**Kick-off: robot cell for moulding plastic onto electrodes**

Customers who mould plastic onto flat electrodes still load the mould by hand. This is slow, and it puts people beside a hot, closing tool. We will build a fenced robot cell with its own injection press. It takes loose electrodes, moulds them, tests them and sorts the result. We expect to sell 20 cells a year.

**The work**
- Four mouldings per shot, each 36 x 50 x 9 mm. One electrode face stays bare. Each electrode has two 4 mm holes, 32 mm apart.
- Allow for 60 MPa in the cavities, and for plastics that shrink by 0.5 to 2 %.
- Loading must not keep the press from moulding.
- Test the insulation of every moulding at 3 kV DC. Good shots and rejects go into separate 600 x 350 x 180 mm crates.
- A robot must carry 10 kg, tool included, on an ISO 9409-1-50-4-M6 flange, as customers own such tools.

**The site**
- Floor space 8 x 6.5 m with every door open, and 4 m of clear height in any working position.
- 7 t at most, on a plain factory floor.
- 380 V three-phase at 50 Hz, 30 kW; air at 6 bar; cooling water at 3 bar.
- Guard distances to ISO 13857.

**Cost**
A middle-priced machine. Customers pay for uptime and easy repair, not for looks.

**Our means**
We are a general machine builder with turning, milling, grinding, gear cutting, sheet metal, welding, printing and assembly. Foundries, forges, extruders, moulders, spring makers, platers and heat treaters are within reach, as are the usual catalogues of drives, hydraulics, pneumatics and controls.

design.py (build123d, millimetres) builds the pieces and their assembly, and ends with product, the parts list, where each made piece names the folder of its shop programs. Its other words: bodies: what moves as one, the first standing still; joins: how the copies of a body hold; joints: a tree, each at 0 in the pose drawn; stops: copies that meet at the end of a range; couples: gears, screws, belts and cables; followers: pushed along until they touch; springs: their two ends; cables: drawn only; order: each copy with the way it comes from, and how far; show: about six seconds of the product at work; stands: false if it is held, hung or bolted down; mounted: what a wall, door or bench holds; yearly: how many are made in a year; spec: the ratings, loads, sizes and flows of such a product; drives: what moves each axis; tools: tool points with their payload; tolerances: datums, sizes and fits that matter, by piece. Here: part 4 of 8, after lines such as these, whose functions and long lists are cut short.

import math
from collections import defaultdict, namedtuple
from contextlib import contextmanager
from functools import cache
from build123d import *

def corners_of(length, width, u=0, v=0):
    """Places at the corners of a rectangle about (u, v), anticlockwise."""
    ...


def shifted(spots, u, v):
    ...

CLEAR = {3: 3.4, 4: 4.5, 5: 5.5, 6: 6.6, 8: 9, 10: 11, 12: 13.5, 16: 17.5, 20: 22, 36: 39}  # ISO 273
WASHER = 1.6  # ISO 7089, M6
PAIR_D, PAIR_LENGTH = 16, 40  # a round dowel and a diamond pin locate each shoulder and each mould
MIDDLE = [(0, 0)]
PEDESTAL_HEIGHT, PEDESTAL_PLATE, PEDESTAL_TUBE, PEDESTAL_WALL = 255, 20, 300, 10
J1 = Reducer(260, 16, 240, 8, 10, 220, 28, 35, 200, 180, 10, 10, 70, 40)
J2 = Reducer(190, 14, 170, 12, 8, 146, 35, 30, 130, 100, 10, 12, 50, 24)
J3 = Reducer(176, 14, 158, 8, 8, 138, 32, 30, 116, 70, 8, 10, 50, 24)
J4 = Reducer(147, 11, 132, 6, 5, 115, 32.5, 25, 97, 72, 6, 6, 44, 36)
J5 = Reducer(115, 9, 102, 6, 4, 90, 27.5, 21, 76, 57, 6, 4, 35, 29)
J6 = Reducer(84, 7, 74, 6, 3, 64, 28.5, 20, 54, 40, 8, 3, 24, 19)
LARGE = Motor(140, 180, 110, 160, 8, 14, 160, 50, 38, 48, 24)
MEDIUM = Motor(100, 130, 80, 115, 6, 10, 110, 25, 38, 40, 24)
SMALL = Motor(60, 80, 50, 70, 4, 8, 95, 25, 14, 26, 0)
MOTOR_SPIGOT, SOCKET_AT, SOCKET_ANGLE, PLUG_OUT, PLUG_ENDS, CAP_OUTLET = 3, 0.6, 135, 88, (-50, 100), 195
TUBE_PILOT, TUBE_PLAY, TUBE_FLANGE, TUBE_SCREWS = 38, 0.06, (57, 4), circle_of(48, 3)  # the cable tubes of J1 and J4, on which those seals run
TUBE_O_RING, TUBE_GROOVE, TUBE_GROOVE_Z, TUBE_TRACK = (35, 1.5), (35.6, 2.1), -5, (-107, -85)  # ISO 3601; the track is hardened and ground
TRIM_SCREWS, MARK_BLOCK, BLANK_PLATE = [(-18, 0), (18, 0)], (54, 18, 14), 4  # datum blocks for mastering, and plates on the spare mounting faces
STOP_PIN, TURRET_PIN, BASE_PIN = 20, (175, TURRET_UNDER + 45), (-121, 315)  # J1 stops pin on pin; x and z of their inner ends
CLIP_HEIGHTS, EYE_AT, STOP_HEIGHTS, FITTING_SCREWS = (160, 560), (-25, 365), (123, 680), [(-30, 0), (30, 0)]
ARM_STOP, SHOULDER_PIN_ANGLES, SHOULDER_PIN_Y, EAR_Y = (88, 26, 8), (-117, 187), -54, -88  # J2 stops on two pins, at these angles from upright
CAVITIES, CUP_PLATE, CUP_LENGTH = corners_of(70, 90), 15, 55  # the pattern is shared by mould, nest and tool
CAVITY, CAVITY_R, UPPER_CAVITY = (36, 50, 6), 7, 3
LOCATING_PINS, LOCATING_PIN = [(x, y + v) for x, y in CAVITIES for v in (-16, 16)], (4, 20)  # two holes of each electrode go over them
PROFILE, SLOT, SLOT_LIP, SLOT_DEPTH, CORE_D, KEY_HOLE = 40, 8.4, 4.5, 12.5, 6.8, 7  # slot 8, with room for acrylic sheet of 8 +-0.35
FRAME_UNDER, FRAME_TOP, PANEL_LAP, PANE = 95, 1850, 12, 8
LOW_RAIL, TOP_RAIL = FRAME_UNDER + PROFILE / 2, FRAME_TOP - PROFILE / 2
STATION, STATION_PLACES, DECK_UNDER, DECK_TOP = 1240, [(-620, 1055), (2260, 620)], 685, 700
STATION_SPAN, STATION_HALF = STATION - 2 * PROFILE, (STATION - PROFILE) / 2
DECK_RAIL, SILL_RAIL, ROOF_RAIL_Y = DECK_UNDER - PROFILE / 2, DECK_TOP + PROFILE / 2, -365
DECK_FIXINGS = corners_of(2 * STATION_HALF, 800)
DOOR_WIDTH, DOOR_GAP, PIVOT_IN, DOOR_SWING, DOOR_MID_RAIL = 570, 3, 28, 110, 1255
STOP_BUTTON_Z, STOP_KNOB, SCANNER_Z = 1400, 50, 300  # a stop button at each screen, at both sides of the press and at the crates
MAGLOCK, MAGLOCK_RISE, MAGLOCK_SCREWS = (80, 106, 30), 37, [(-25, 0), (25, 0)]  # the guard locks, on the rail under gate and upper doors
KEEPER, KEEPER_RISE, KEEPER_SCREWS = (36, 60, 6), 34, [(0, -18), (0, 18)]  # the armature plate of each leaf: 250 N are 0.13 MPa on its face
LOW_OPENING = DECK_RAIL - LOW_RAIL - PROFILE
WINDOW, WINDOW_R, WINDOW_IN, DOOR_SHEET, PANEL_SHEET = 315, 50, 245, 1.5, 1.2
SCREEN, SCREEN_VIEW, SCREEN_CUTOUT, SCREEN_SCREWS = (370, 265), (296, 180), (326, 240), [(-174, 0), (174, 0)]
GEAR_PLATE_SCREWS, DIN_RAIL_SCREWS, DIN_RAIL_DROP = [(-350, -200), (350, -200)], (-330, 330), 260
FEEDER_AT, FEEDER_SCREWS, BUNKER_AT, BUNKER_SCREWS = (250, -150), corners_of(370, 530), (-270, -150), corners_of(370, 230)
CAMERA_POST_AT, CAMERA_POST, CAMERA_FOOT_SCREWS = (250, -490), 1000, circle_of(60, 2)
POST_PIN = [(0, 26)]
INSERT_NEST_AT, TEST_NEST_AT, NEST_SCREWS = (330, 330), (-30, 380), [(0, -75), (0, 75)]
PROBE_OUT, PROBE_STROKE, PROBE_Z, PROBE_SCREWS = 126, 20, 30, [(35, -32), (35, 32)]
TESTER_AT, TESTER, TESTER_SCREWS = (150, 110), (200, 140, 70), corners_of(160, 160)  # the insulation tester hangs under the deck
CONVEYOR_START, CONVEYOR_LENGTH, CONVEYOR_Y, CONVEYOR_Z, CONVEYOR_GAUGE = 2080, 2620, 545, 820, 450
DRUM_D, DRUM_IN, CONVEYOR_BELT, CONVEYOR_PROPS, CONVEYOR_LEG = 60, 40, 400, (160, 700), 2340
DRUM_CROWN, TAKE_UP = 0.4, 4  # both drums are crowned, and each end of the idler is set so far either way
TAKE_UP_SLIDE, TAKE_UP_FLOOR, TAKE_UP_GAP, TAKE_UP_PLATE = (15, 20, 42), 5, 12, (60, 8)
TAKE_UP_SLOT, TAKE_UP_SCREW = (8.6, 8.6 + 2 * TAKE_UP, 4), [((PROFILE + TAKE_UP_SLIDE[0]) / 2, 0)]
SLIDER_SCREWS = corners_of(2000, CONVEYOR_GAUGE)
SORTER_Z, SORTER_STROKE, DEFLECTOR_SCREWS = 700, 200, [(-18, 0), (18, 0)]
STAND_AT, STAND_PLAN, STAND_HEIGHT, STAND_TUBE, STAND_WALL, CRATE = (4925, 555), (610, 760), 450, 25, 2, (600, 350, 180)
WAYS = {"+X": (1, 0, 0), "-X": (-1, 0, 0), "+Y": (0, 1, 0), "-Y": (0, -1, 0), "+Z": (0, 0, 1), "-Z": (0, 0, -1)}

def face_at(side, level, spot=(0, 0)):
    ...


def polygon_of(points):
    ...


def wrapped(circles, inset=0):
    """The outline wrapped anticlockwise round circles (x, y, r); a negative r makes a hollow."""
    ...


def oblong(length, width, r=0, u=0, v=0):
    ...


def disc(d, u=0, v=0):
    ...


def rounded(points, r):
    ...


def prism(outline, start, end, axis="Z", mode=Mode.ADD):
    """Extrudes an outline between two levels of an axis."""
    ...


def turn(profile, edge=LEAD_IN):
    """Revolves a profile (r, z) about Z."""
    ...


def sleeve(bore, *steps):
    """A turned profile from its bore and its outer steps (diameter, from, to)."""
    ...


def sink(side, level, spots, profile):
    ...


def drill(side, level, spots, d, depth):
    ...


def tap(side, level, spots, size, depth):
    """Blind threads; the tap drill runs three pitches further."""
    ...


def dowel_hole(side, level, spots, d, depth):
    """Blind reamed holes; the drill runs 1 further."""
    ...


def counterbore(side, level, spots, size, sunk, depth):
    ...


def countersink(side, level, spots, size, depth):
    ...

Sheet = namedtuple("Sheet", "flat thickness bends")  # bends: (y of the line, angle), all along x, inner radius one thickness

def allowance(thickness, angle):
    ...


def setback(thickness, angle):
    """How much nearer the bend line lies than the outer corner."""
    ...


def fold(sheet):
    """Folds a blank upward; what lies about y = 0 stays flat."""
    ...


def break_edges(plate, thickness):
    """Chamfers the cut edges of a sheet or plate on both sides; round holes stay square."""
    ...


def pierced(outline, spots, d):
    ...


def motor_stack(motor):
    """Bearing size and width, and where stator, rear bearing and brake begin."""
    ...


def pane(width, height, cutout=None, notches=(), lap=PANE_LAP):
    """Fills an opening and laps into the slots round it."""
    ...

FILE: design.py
def make_rear_pane():
    return pane(STATION_SPAN, TOP_RAIL - SILL_RAIL - PROFILE)


def make_wide_roof():
    return pane(STATION_SPAN, STATION_HALF - ROOF_RAIL_Y - PROFILE, notches=(-STATION_HALF, STATION_HALF))


def make_narrow_roof():
    return pane(STATION_SPAN, STATION_HALF + ROOF_RAIL_Y - PROFILE, notches=(-STATION_HALF, STATION_HALF))


HALF_PANEL = STATION_SPAN / 2 + PANEL_LAP


def side_panel_sheet():
    line = LOW_OPENING / 2 + PANEL_LAP - setback(PANEL_SHEET, 90)
    return Sheet(oblong(HALF_PANEL, 2 * (line + PANE - setback(PANEL_SHEET, 90))), PANEL_SHEET, [(line, 90), (-line, 90)])


def make_side_panel():
    with BuildPart() as panel:
        fold(side_panel_sheet())
    return panel.part


def lower_door_sheet():
    """x = 0 is the pivot."""
    back = setback(DOOR_SHEET, 90)
    line = LOW_OPENING / 2 - DOOR_GAP - back
    flat = oblong(DOOR_WIDTH + 1, 2 * (line + PROFILE - back), 0, (DOOR_WIDTH + 1 - PROFILE) / 2).cut(oblong(WINDOW, WINDOW, WINDOW_R, WINDOW_IN))
    return Sheet(pierced(flat, [(0, s * (line + PROFILE / 2 - back)) for s in (-1, 1)], 7), DOOR_SHEET, [(line, 90), (-line, 90)])


def make_lower_door():
    with BuildPart() as door:
        fold(lower_door_sheet())
        break_edges(door, DOOR_SHEET)
    return door.part


def make_lower_window():
    with BuildPart() as window:
        prism(oblong(WINDOW + 30, WINDOW + 30, WINDOW_R + 15), 0, 5)
    return window.part


def make_door_pivot():
    with BuildPart() as pivot:
        prism(oblong(24, 16), -SLOT_LIP - 4, -SLOT_LIP)
        prism(oblong(24, SLOT), -SLOT_LIP, 0)
        turn(sleeve(0, (14, 0, DOOR_GAP), (CORE_D - 0.1, DOOR_GAP, DOOR_GAP + 12)))
    return pivot.part


def make_door_catch():
    with BuildPart() as catch:
        prism(oblong(80, 64, 4, v=-16), 0, 14)
        counterbore("+Z", 14, MIDDLE, 6, 4, 14)
    return catch.part


def make_guard_lock():
    """Its magnet's face is set back by the thickness of the keepers."""
    width, height, depth = MAGLOCK
    with BuildPart() as lock:
        prism(oblong(width, height, 4, v=MAGLOCK_RISE), 0, depth)
        prism(oblong(width, height, v=(PROFILE + height) / 2), 0, KEEPER[2], mode=Mode.SUBTRACT)
        counterbore("+Z", depth, MAGLOCK_SCREWS, 6, depth - 10, depth)
    return lock.part


def make_door_keeper():
    with BuildPart() as keeper:
        prism(oblong(*KEEPER[:2], 3), 0, KEEPER[2])
        countersink("+Z", KEEPER[2], KEEPER_SCREWS, 6, KEEPER[2])
    return keeper.part


def make_post_connector():
    with BuildPart() as clip:
        for s in (-1, 1):
            prism(oblong(16, 3, v=s * (SLOT_LIP + 1.5)), -30, 30, "Y")
        prism(oblong(SLOT, 2 * SLOT_LIP), -30, 30, "Y")
    return clip.part


def make_door_handle():
    with BuildPart() as handle:
        prism(rounded([(-16, 0), (16, 0), (16, 10), (-11, 10), (-11, 30), (18, 30), (18, 34), (-16, 34)], 1.5), -55, 55, "Y")
        counterbore("+Z", 34, MIDDLE, 6, 24, 34)
    return handle.part


def make_touchscreen():
    with BuildPart() as screen:
        prism(oblong(*SCREEN, 5), 0, 8)
        chamfer(screen.faces().sort_by(Axis.Z)[-1].edges(), 3)
        prism(oblong(SCREEN_CUTOUT[0] - 1, SCREEN_CUTOUT[1] - 1, 2), -45, 0)
        drill("-Z", 0, SCREEN_SCREWS, 4, 7)
    return screen.part


def make_screen_bezel():
    with BuildPart() as bezel:
        prism(oblong(SCREEN[0] - 30, SCREEN[1] - 36, 3), 8, 9)
        prism(oblong(*SCREEN_VIEW), 8, 9, mode=Mode.SUBTRACT)
    return bezel.part


def make_screen_glass():
    with BuildPart() as glass:
        prism(oblong(SCREEN_VIEW[0] - 3, SCREEN_VIEW[1] - 3), 8, 8.8)
    return glass.part


def make_stop_button():
    with BuildPart() as button:
        prism(oblong(40, 110, 5, v=35), 0, 40)
        prism(disc(20, 0, STOP_KNOB), 40, 52)
        prism(disc(38, 0, STOP_KNOB), 52, 64)
        prism(disc(14, 0, 18), 40, 44)  # reset key
        counterbore("+Z", 40, MIDDLE, 6, 30, 40)
    return button.part


def make_safety_scanner():
    with BuildPart() as scanner:
        prism(oblong(40, 50, 4, v=-5), 0, 30)
        prism(oblong(80, 90, 6, v=-65), 0, 110)
        prism(disc(66, 0, 70), -20, -10, "Y")
        counterbore("+Z", 30, MIDDLE, 6, 20, 30)
    return scanner.part


# ================================================================ stations: decks and gear
DECK = DECK_TOP - DECK_UNDER
DECK_GROMMETS = [(-545, -540), (480, 540)]
PROP_SPOTS = [(CONVEYOR_START + x - STATION_PLACES[1][0], CONVEYOR_Y + s * CONVEYOR_GAUGE / 2 - STATION_PLACES[1][1]) for x in CONVEYOR_PROPS for s in (-1, 1)]


def deck_plate(deck):
    prism(oblong(STATION, STATION), 0, DECK)
    for spot in corners_of(STATION, STATION):
        prism(oblong(2 * PROFILE + 1, 2 * PROFILE + 1, 0, *spot), 0, DECK, mode=Mode.SUBTRACT)
    break_edges(deck, DECK)
    countersink("+Z", DECK, DECK_FIXINGS, 6, DECK)
    drill("+Z", DECK, GEAR_PLATE_SCREWS, 6, DECK)
    drill("+Z", DECK, DECK_GROMMETS, 50, DECK)


def make_deck_grommet():
    with BuildPart() as grommet:
        turn(sleeve(44, (52, -DECK - 2, -DECK), (50, -DECK, 0), (56, 0, 2)), 0)
    return grommet.part


def make_feeding_deck():
    with BuildPart() as deck:
        deck_plate(deck)
        drill("+Z", DECK, shifted(FEEDER_SCREWS, *FEEDER_AT) + shifted(BUNKER_SCREWS, *BUNKER_AT) + shifted(CAMERA_FOOT_SCREWS, *CAMERA_POST_AT)
              + shifted(NEST_SCREWS, *INSERT_NEST_AT), 6, DECK)
    return deck.part


def make_test_deck():
    with BuildPart() as deck:
        deck_plate(deck)
        drill("+Z", DECK, shifted(NEST_SCREWS + [(s * (PROBE_OUT + x), y) for x, y in PROBE_SCREWS for s in (-1, 1)], *TEST_NEST_AT), 6, DECK)
        drill("+Z", DECK, PROP_SPOTS, CLEAR[8], DECK)
        drill("+Z", DECK, shifted(TESTER_SCREWS, *TESTER_AT), 6, DECK)
        drill("+Z", DECK, shifted(MOULDINGS, *TEST_NEST_AT), 25, DECK)
    return deck.part


def gear_plate_sheet():
    line = 30 - setback(2, 90)
    drop = line - setback(2, 90) + DIN_RAIL_DROP
    flat = pierced(oblong(800, 460, 0, v=210), [(x, 0) for x, _ in GEAR_PLATE_SCREWS], CLEAR[6])
    return Sheet(pierced(flat, [(x, drop) for x in DIN_RAIL_SCREWS], CLEAR[4]), 2, [(line, 90)])


def make_gear_plate():
    with BuildPart() as plate:
        fold(gear_plate_sheet())
    return plate.part


def make_top_hat_rail():
    half = [(13.5, 0), (13.5, 6.5), (17.5, 6.5), (17.5, 7.5), (12.5, 7.5), (12.5, 1)]
    with BuildPart() as top_hat:
        prism(polygon_of(half + [(-y, z) for y, z in half[::-1]]), -350, 350, "X")
        drill("+Z", 1, [(x, 0) for x in DIN_RAIL_SCREWS], CLEAR[4], 1)
    return top_hat.part


def make_rail_module(name):
    _, width, height, depth = RAIL_MODULES[name]
    with BuildPart() as module:
        prism(oblong(width, height), 4, 0.65 * depth)
        prism(oblong(width, 0.6 * height), 4, depth)
        prism(oblong(35, 1, v=7), -width, width, "X", Mode.SUBTRACT)
        prism(oblong(32, 3, v=5), -width, width, "X", Mode.SUBTRACT)
    return module.part


Module = namedtuple("Module", "x width height depth")
RAIL_MODULES = {"Drive module": Module(310, 45, 100, 110), "Valve bank": Module(230, 110, 110, 60), "Sorter valve": Module(142, 50, 100, 70),
                "Air unit": Module(80, 60, 180, 80), "Controller": Module(-20, 130, 100, 75),
                "Safety relay": Module(-110, 45, 100, 115), "Contactor": Module(-180, 55, 85, 95), "Power supply": Module(-265, 63, 125, 114), "Earth terminal": Module(-310, 12, 60, 48)}
# Leads between the modules: from and to (module, place along it), and how far they hang down.
RAIL_LEADS = [(("Power supply", 22), ("Contactor", -18), 100), (("Power supply", 12), ("Safety relay", -4), 115), (("Safety relay", -14), ("Contactor", 18), 100),
              (("Safety relay", 12), ("Controller", -40), 100), (("Power supply", 2), ("Controller", -20), 130), (("Controller", 50), ("Air unit", -12), 115),
              (("Controller", 35), ("Valve bank", 12), 130), (("Controller", 20), ("Drive module", -10), 140), (("Contactor", 0), ("Drive module", 10), 150)]


def make_tray_feeder():
    with BuildPart() as feeder:
        prism(oblong(400, 560, 6), 0, 10)
        prism(oblong(380, 480, 10), 10, 110)
        prism(oblong(400, 500, 10), 110, 170)
        prism(oblong(380, 480, 6), 125, 170, mode=Mode.SUBTRACT)
        drill("+Z", 10, FEEDER_SCREWS, CLEAR[6], 10)
    return feeder.part


def make_bunker():
    with BuildPart() as bunker:
        prism(oblong(400, 260, 6), 0, 10)
        prism(oblong(300, 160, 10), 10, 200)
        prism(polygon_of([(-200, 200), (380, 200), (380, 240), (100, 380), (-200, 380)]), -100, 100, "Y")
        prism(oblong(600, 194, u=103), 204, 380, mode=Mode.SUBTRACT)
        drill("+Z", 10, BUNKER_SCREWS, CLEAR[6], 10)
    return bunker.part


CAMERA_FOOT = sleeve(24.94, (80, 0, 10), (40, 10, 40))


def make_camera_foot():
    with BuildPart() as foot:
        turn(CAMERA_FOOT)
        drill("+Z", 10, CAMERA_FOOT_SCREWS, CLEAR[6], 10)
        drill("+Y", 25, POST_PIN, 6, 50)
    return foot.part


def make_camera_post():
    with BuildPart() as rod:
        prism(disc(25), 0, CAMERA_POST)
        tap("+Z", CAMERA_POST, MIDDLE, 10, 24)
        drill("+Y", 25, POST_PIN, 6, 50)
    return rod.part


CAMERA_REACH = FEEDER_AT[1] - CAMERA_POST_AT[1]
CAMERA_SCREWS = [(0, -20), (0, 20)]


def make_camera_arm():
    with BuildPart() as arm:
        prism(wrapped([(0, 0, 25), (0, CAMERA_REACH + 20, 25)]), 0, 10)
        countersink("+Z", 10, MIDDLE, 10, 10)
        drill("+Z", 10, shifted(CAMERA_SCREWS, 0, CAMERA_REACH), CLEAR[6], 10)
    return arm.part


def make_camera():
    with BuildPart() as camera:
        prism(oblong(60, 70, 6), 0, 55)
        turn(sleeve(0, (36, 55, 90), (44, 90, 110)))
        drill("-Z", 0, CAMERA_SCREWS, 6, 12)
    return camera.part


NEST, NEST_DEPTH, NEST_POCKET = (130, 175, 30), 2, (CAVITY[0] + 0.6, CAVITY[1] + 0.6, CAVITY_R)
NEST_FLOOR, NEST_PIN_DEPTH = NEST[2] - NEST_DEPTH, 15
SHOT_SHRINK, TEST_POCKET = 0.012, (CAVITY[0] + 1.6, CAVITY[1] + 1.6, CAVITY_R)  # the pockets take a shot that has shrunk by 0.5 to 2 %
MOULDINGS = [(x * (1 - SHOT_SHRINK), y * (1 - SHOT_SHRINK)) for x, y in CAVITIES]
RETURN_CONTACTS = [(x, y + v) for x, y in MOULDINGS for v in (-5, 5)]  # two to an electrode, so that the tester can prove that they touch


def nest_block(pocket, spots):
    prism(oblong(*NEST[:2], 8), 0, NEST[2])
    for spot in spots:
        prism(oblong(*pocket, *spot), NEST_FLOOR, NEST[2], mode=Mode.SUBTRACT)
    sink("+Z", 0, NEST_SCREWS, sleeve(0, (CLEAR[6], 0, 10), (13, 10, NEST[2])))


def make_nest():
    """Holds four electrodes on pins, in the pattern of the cavities."""
    with BuildPart() as nest:
        nest_block(NEST_POCKET, CAVITIES)
        dowel_hole("+Z", NEST_FLOOR, LOCATING_PINS, LOCATING_PIN[0], NEST_PIN_DEPTH)
    return nest.part


def make_test_nest():
    """Holds a cooled shot by the outlines of its mouldings."""
    with BuildPart() as nest:
        nest_block(TEST_POCKET, MOULDINGS)
        drill("+Z", NEST[2], RETURN_CONTACTS, 3.5, NEST[2])
        drill("+Z", NEST[2], MIDDLE, 13, NEST[2])  # clears the cold slug
    return nest.part


PROBE_PINS, PROBE_FIXINGS = [(y, 4) for _, y in CAVITIES[1:3]], [(-15, 0), (15, 0)]


def make_probe_cylinder():
    with BuildPart() as body:
        prism(oblong(70, 80, 3, 35), 0, 48)
        sink("+X", 0, shifted(PROBE_FIXINGS, 0, PROBE_Z), sleeve(0, (10.1, 0, 20), (16.1, 20, 32 + PROBE_STROKE)))
        counterbore("+Z", 48, PROBE_SCREWS, 6, 38, 48)
    return body.part


def make_probe_piston():
    with BuildPart() as piston:
        prism(oblong(60, 30, 3, v=PROBE_Z), -12, -1, "X")
        for y, _ in PROBE_FIXINGS:
            prism(disc(10, y, PROBE_Z), -1, 20 + PROBE_STROKE, "X")
            prism(disc(16, y, PROBE_Z), 20 + PROBE_STROKE, 32 + PROBE_STROKE, "X")
        drill("-X", -12, shifted(PROBE_FIXINGS, 0, PROBE_Z), 4, 10)
    return piston.part


def make_probe_head():
    with BuildPart() as head:
        prism(oblong(120, 30, 4), 0, 8)
        drill("+Z", 8, PROBE_FIXINGS, CLEAR[4], 8)
        drill("+Z", 8, [(y, -z) for y, z in PROBE_PINS], 3.5, 8)
    return head.part


def make_test_probe(tip):
    with BuildPart() as probe:
        turn(sleeve(0, (3, -10, -2), (5, -2, 0), (3.56, 0, 8), (3.4, 8, tip)), 0.3)
    return probe.part


def make_insulation_tester():
    length, width, height = TESTER
    with BuildPart() as tester:
        prism(oblong(length, width, 4), 0, height)
        prism(oblong(length, width + 40, 4), 0, 3)
        drill("+Z", 3, TESTER_SCREWS, CLEAR[6], 3)
    return tester.part


# ================================================================ conveyor and crates
DRUM_LENGTH, DRUM_CENTRES = CONVEYOR_GAUGE - PROFILE, CONVEYOR_LENGTH - 2 * DRUM_IN
AXLE_THREADS = [("+Z", DRUM_LENGTH / 2), ("-Z", -DRUM_LENGTH / 2)]


def make_drum_axle(d):
    half = DRUM_LENGTH / 2
    with BuildPart() as axle:
        turn(sleeve(0, (20, -half, 20.1 - half), (d, 20.1 - half, half - 20.1), (20, half - 20.1, half)))
        for side, level in AXLE_THREADS:
            drill(side, level, MIDDLE, 8, 18)
    return axle.part


def make_drum_shell():
    half, r = DRUM_LENGTH / 2, DRUM_D / 2
    with BuildPart() as shell:
        turn([(10.05, 2 - half), (r - DRUM_CROWN, 2 - half), (r, -half / 2), (r, half / 2), (r - DRUM_CROWN, half - 2), (10.05, half - 2)])
        drill("+Z", half - 20, MIDDLE, DRUM_D - 6, DRUM_LENGTH - 40)
    return shell.part


def make_take_up_plate():
    width, thickness = TAKE_UP_PLATE
    with BuildPart() as plate:
        prism(oblong(width, PROFILE, 4, (width - PROFILE) / 2), 0, thickness)
        drill("+Z", thickness, MIDDLE, CLEAR[8], thickness)
        countersink("+Z", thickness, TAKE_UP_SCREW, 6, thickness)
    return plate.part


def make_take_up_slide():
    """A screw from the beam's end draws it, and the idler's axle screw with it, against the belt; the axle screw then clamps it."""
    thickness, height, length = TAKE_UP_SLIDE
    with BuildPart() as slide:
        prism(oblong(thickness, height), -length, 0)
        counterbore("+X", thickness / 2, [(0, TAKE_UP_GAP - DRUM_IN)], 8, thickness - TAKE_UP_FLOOR, thickness)
        tap("+Z", 0, MIDDLE, 6, 15)
    return slide.part


def make_slider_bed():
    with BuildPart() as bed:
        prism(oblong(DRUM_CENTRES - DRUM_D - 10, CONVEYOR_GAUGE + PROFILE, 4), 0, 8)
        break_edges(bed, 8)
        countersink("+Z", 8, SLIDER_SCREWS, 6, 8)
    return bed.part


SORTER_FIXINGS, SORTER_RACES = [(-180, 0), (180, 0)], [(-20, 27), (20, 27)]  # the carriage runs on balls in two races


def make_sorter_cylinder():
    with BuildPart() as body:
        prism(oblong(390, 40, 3), 0, 36)
        prism(disc(25.1, 0, 18), -40 - SORTER_STROKE / 2, 40 + SORTER_STROKE / 2, "X", Mode.SUBTRACT)
        prism(oblong(80 + SORTER_STROKE, 8.1), 20, 36, mode=Mode.SUBTRACT)
        drill("+X", 195, SORTER_RACES, 6.1, 390)
        counterbore("+Z", 36, SORTER_FIXINGS, 6, 26, 36)
    return body.part


def make_sorter_carriage():
    with BuildPart() as carriage:
        prism(oblong(80, 56, 3), 20, 50)
        prism(oblong(80, 40.2), 20, 36.1, mode=Mode.SUBTRACT)
        for spot in SORTER_RACES:
            prism(disc(6, *spot), -36, 36, "X")
        prism(disc(25, 0, 18), -40, 40, "X")
        prism(oblong(80, 8), 20, 38)
        drill("+Z", 50, DEFLECTOR_SCREWS, 6, 12)
    return carriage.part


SORTER_REACH, SORTER_RISE, SORTER_WIDTH, SORTER_BAR = 400, 57, 60, 6
DEFLECTOR_OUT, DEFLECTOR_LENGTH, DEFLECTOR_FLANK, DEFLECTOR_SHEET, DEFLECTOR_SLOPE = 330, 250, 230, 1.5, 35  # it begins behind the drum's axis


def sorter_arm_sheet():
    line = SORTER_RISE - setback(SORTER_BAR, 90)
    length = line + SORTER_REACH - setback(SORTER_BAR, 90) + 25
    return Sheet(pierced(oblong(SORTER_WIDTH, length, 0, v=length / 2 - 25), DEFLECTOR_SCREWS, CLEAR[6]), SORTER_BAR, [(line, 90)])


def make_sorter_arm():
    with BuildPart() as arm:
        fold(sorter_arm_sheet())
    return arm.part


def deflector_sheet():
    return Sheet(oblong(DEFLECTOR_LENGTH, 2 * DEFLECTOR_FLANK, 20, v=DEFLECTOR_FLANK / 2), DEFLECTOR_SHEET, [(DEFLECTOR_FLANK / 2, 2 * DEFLECTOR_SLOPE)])


def deflector_place():
    """Astride the arm, whose top is z = 0 with z down: each flank lies on one of its edges."""
    t, slope = DEFLECTOR_SHEET, math.radians(DEFLECTOR_SLOPE)
    rise = (SORTER_WIDTH / 2 * math.sin(slope) - t) / math.cos(slope)
    return Rot(0, 0, 90) * Pos(0, 0, -rise) * Rot(-DEFLECTOR_SLOPE, 0, 0) * Pos(0, (allowance(t, 2 * DEFLECTOR_SLOPE) - DEFLECTOR_FLANK) / 2, -2 * t)


def make_deflector():
    """A ridge under the belt's end. At either end of its stroke one flank lies under the belt's middle, and sheds the shot into its crate."""
    with BuildPart() as ridge:
        fold(deflector_sheet())
        break_edges(ridge, DEFLECTOR_SHEET)
    return ridge.part


def stand_tube(length):
    with BuildPart() as tube:
        prism(oblong(STAND_TUBE, STAND_TUBE, STAND_WALL + 1), 0, length)
        prism(oblong(STAND_TUBE - 2 * STAND_WALL, STAND_TUBE - 2 * STAND_WALL, 1), 0, length, mode=Mode.SUBTRACT)
    return tube.part


def make_stand_leg():
    return stand_tube(STAND_HEIGHT - 2)


def make_stand_short_rail():
    return stand_tube(STAND_PLAN[0] - 2 * STAND_TUBE)


def make_stand_long_rail():
    return stand_tube(STAND_PLAN[1] - 2 * STAND_TUBE)


def make_stand_top():
    with BuildPart() as top:
        prism(oblong(*STAND_PLAN, 3), 0, 2)
        break_edges(top, 2)
    return top.part


def make_crate():
    length, width, height = CRATE
    with BuildPart() as crate:
        prism(oblong(length - 28, width - 28, 8), 0, height)
        for z in (0, 45, height - 45, height - 6):
            prism(oblong(length, width, 12), z, z + 6)
        for x in (-240, -170, 0, 170, 240):
            prism(oblong(6, width - 2, u=x), 0, height)
        for y in (-110, 110):
            prism(oblong(length - 2, 6, v=y), 0, height)
        prism(oblong(length - 34, width - 34, 5), 4, height, mode=Mode.SUBTRACT)
    return crate.part


# ================================================================ layout and order of assembly
PLACES, BODIES, ORDER = defaultdict(list), {"frame": []}, []
JOINS, JOINTS, STOPS, COUPLES, FOLLOWERS, DRIVES, TOOLS, SPRINGS, FLOWS, CABLES, MOUNTED = [], [], [], [], [], [], [], [], [], [], []
POSTS = []
BENCHES = [ORDER]  # the list of steps that is being filled is the last


def plain(vector):
    return [round(v, 4) + 0 for v in vector]


class Body:
    """A set of copies that moves as one, seen from one of its frames."""

    def __init__(self, name, frame=Location()):
        self.name, self.frame = name, frame

    def at(self, place, name=None):
        return Body(name or self.name, self.frame * place)

    def on(self, side, level, spot=(0, 0)):
        return self.at(face_at(side, level, spot).location)

    def point(self, x=0, y=0, z=0):
        return (self.frame * Pos(x, y, z)).position

    def way(self, side):
        return plain(self.point(*WAYS[side]) - self.point())

    def copy(self, piece, place=Location()):
        PLACES[piece].append(self.frame * place)
        name = f"{piece}-{len(PLACES[piece])}"
        BODIES.setdefault(self.name, []).append(name)
        return name

    def step(self, copies, side="+Z", travel=100):
        BENCHES[-1].append({"put": copies, "from": self.way(side), "travel": travel})
        return copies

    def put(self, piece, place=Location(), side="+Z", travel=100):
        return self.step([self.copy(piece, place)], side, travel)[0]

    def fit(self, piece, side, level, spots=MIDDLE, travel=None):
        """Sets copies on a face with their Z outward, and brings them in along it."""
        travel = travel or (int(piece.rpartition("x")[2]) + 3 if piece[-1].isdigit() else 60)
        return self.step([self.on(side, level, spot).copy(piece) for spot in spots], side, travel)

    def pin_pair(self, level, spots):
        """A round dowel and a diamond pin, half sunk in a level face at two places along X."""
        return [self.fit(f"{piece} {PAIR_D}x{PAIR_LENGTH}", "+Z", level - PAIR_LENGTH / 2, [spot])[0] for piece, spot in zip(("Dowel", "Diamond pin"), spots)]

    def washered(self, screw, side, level, spots=MIDDLE, travel=60):
        self.fit("Washer M6", side, level, spots, travel)
        self.fit(screw, side, level + WASHER * sum(WAYS[side]), spots, travel)

    @contextmanager
    def group(self, name, side="+Z", travel=100):
        """What is built aside first and then brought in as one."""
        PLACES["groups"].append(name)
        name = f"{name} {PLACES['groups'].count(name)}"
        BENCHES.append([])
        yield
        steps = BENCHES.pop()
        BENCHES[-1].append({"group": name, "steps": steps})
        self.step(["@" + name], side, travel)

    def joint(self, name, parent, side="+Z", span=None, kind="hinge", **more):
        JOINTS.append({"name": name, "type": kind, "on": parent.name, "moves": self.name, "at": plain(self.point()), "axis": self.way(side),
                       **({"range": list(span)} if span else {}), **more})

    def via(self, *points):
        return [(self.name, self.point(*p)) for p in points]


def join(how, first, *others):
    JOINS.extend([other, first, how] for other in others)


def drive(joint, by, rated, peak, speed, brake=False):
    DRIVES.append({"joint": joint, "by": list(by), "rated": rated, "peak": peak, "speed": speed, "brake": brake})


def stop(joint, at, *between):
    STOPS.append({"joint": joint, "at": at, "between": list(between)})


def cable(d, corners, finish="black rubber", bend=0):
    """A cable along straight runs, bent at each corner by a little over three diameters, or by a wider radius that is given."""
    ways = [(b - a).normalized() for (_, a), (_, b) in zip(corners, corners[1:])]
    through = [(*corners[0], ways[0])]
    for (body, here), before, after in zip(corners[1:], ways, ways[1:]):
        reach = max(3.2 * d, bend) * math.tan(math.radians(before.get_angle(after)) / 2)
        for point, way in ((here - before * reach, before), (here + after * reach, after)):
            if (point - through[-1][1]).dot(way) > 0.5:
                through.append((body, point, way))
    through.append((*corners[-1], ways[-1]))
    CABLES.append({"d": d, "finish": finish, "through": [[body, plain(point), plain(way)] for body, point, way in through]})


TRUNK = [(10, -4.6, 0, "black rubber"), (8, 5.2, 0, "black rubber"), (4, 1, 4.5, "blue plastic")]  # power, encoders and tool line: diameter, place in the bundle, finish


def trunk(corners):
    """The bundle from an arm's base to its elbow; the two cables lie side by side through every bend."""
    ways, sides = [(b - a).normalized() for (_, a), (_, b) in zip(corners, corners[1:])], []
    for before, after in zip(ways, ways[1:]):
        side = before.cross(after).normalized()
        sides.append(-side if sides and side.dot(sides[-1]) < 0 else side)
    frames = list(zip(corners, ways[:1] + ways, ways + ways[-1:], sides[:1] + sides + sides[-1:]))
    for d, u, v, finish in TRUNK:
        cable(d, [(body, point + side * u + side.cross(before + after) * (v / (1 + before.dot(after)))) for (body, point), before, after, side in frames], finish, 27)


# ---------------------------------------------------------------- arms
MOTORS = {"Large": LARGE, "Medium": MEDIUM, "Small": SMALL}
REDUCERS = {"J1": J1, "J2": J2, "J3": J3, "J4": J4, "J5": J5, "J6": J6}


def put_motor(size, mount, rotor, phase=0, travel=80, socket_turn=0):
    """Gives the stator, the rotor, the case and the cap."""
    name = size + " motor "
    parts = ["flange", "case", "stator", "brake", "encoder", "cap"] + (["lid"] if size == "Large" else [])
    fixed = {part: mount.copy(name + part, Rot(0, 0, socket_turn if part == "case" else 0)) for part in parts}
    bearings = [mount.copy(name + "bearing", Pos(0, 0, z)) for z in (0, motor_stack(MOTORS[size])[4])]
    turning = mount.at(Rot(0, 0, phase), rotor).copy(name + "rotor")
    mount.step([*fixed.values(), *bearings, turning], "+Z", travel)
    mount.at(Location(), rotor).joint(rotor, mount)
    return fixed["stator"], turning, fixed["case"], fixed["cap"]


def put_reducer(axis, mount, joint, output, shaft, ratio):
    """Gives the input shaft; output is the frame, on the same axis, of the link that is bolted to the reducer's output."""
    case = mount.copy(axis + " reducer case")
    flange = output.copy(axis + " reducer output")
    turning = mount.at(Location(), shaft).copy(axis + " reducer input")
    mount.step([case, flange, turning], "+Z", 60)
    sense = Vector(mount.way("+Z")).dot(Vector(next(j["axis"] for j in JOINTS if j["name"] == joint)))
    COUPLES.append({"follows": shaft, "drive": joint, "ratio": round(sense) * ratio, "between": [turning, flange], "unit": True})
    return turning


def put_motor_plug(mount, case):
    place = mount.at(Rot(0, 0, SOCKET_ANGLE) * Pos(PLUG_OUT, 0, SOCKET_AT * LARGE.length))
    join("press", case, place.put("Motor plug", side="+X", travel=20))  # pushed in and locked by its ring
    return place


def put_grease_ports(body, side, level, nipple, outlet):
    body.fit("Grease nipple", side, level, nipple, 20)
    body.fit("Set screw M6x6", side, level, outlet)


def put_cable_tube(face, travel):
    with face.group("cable tube", travel=travel):
        face.put("Cable tube")
        face.put("O-ring 35x1.5", Pos(0, 0, TUBE_GROOVE_Z), "-Z", 120)
    face.fit("Button screw M4x12", "+Z", TUBE_FLANGE[1], TUBE_SCREWS)


def put_datum_block(face):
    face.put("Datum block", travel=20)
    face.fit("Cap screw M4x16", "+Z", MARK_BLOCK[2] - 5, TRIM_SCREWS, 25)


def put_blank_plate(face, piece):
    face.put(piece, travel=20)
    face.fit("Button screw M4x12", "+Z", BLANK_PLATE, TRIM_SCREWS)


def build_pedestal(floor):
    sole = floor.put("Pedestal sole")
    column = floor.put("Pedestal column", Pos(0, 0, PEDESTAL_PLATE))
    ribs = floor.step([floor.copy("Pedestal rib", Rot(0, 0, a) * Pos(PEDESTAL_TUBE / 2 + 30, 0, PEDESTAL_PLATE)) for a in range(0, 360, 90)])
    top = floor.put("Pedestal top", Pos(0, 0, PEDESTAL_HEIGHT - PEDESTAL_PLATE))
    join("weld", column, sole, top, *ribs)  # MAG fillets
    MOUNTED.append(sole)


def j2_stop_angles():
    """Where the rounded corner of the arm's stop meets each pin."""
    (length, width, r), radius = ARM_STOP, STOP_HEIGHTS[0]
    x, z = length / 2 - r, radius - width / 2 + r
    corner = math.hypot(x, z)
    lead = math.degrees(math.atan2(x, z) + math.acos((radius ** 2 + corner ** 2 - (r + STOP_PIN / 2) ** 2) / (2 * radius * corner)))
    return [angle - math.copysign(lead, angle) for angle in SHOULDER_PIN_ANGLES]
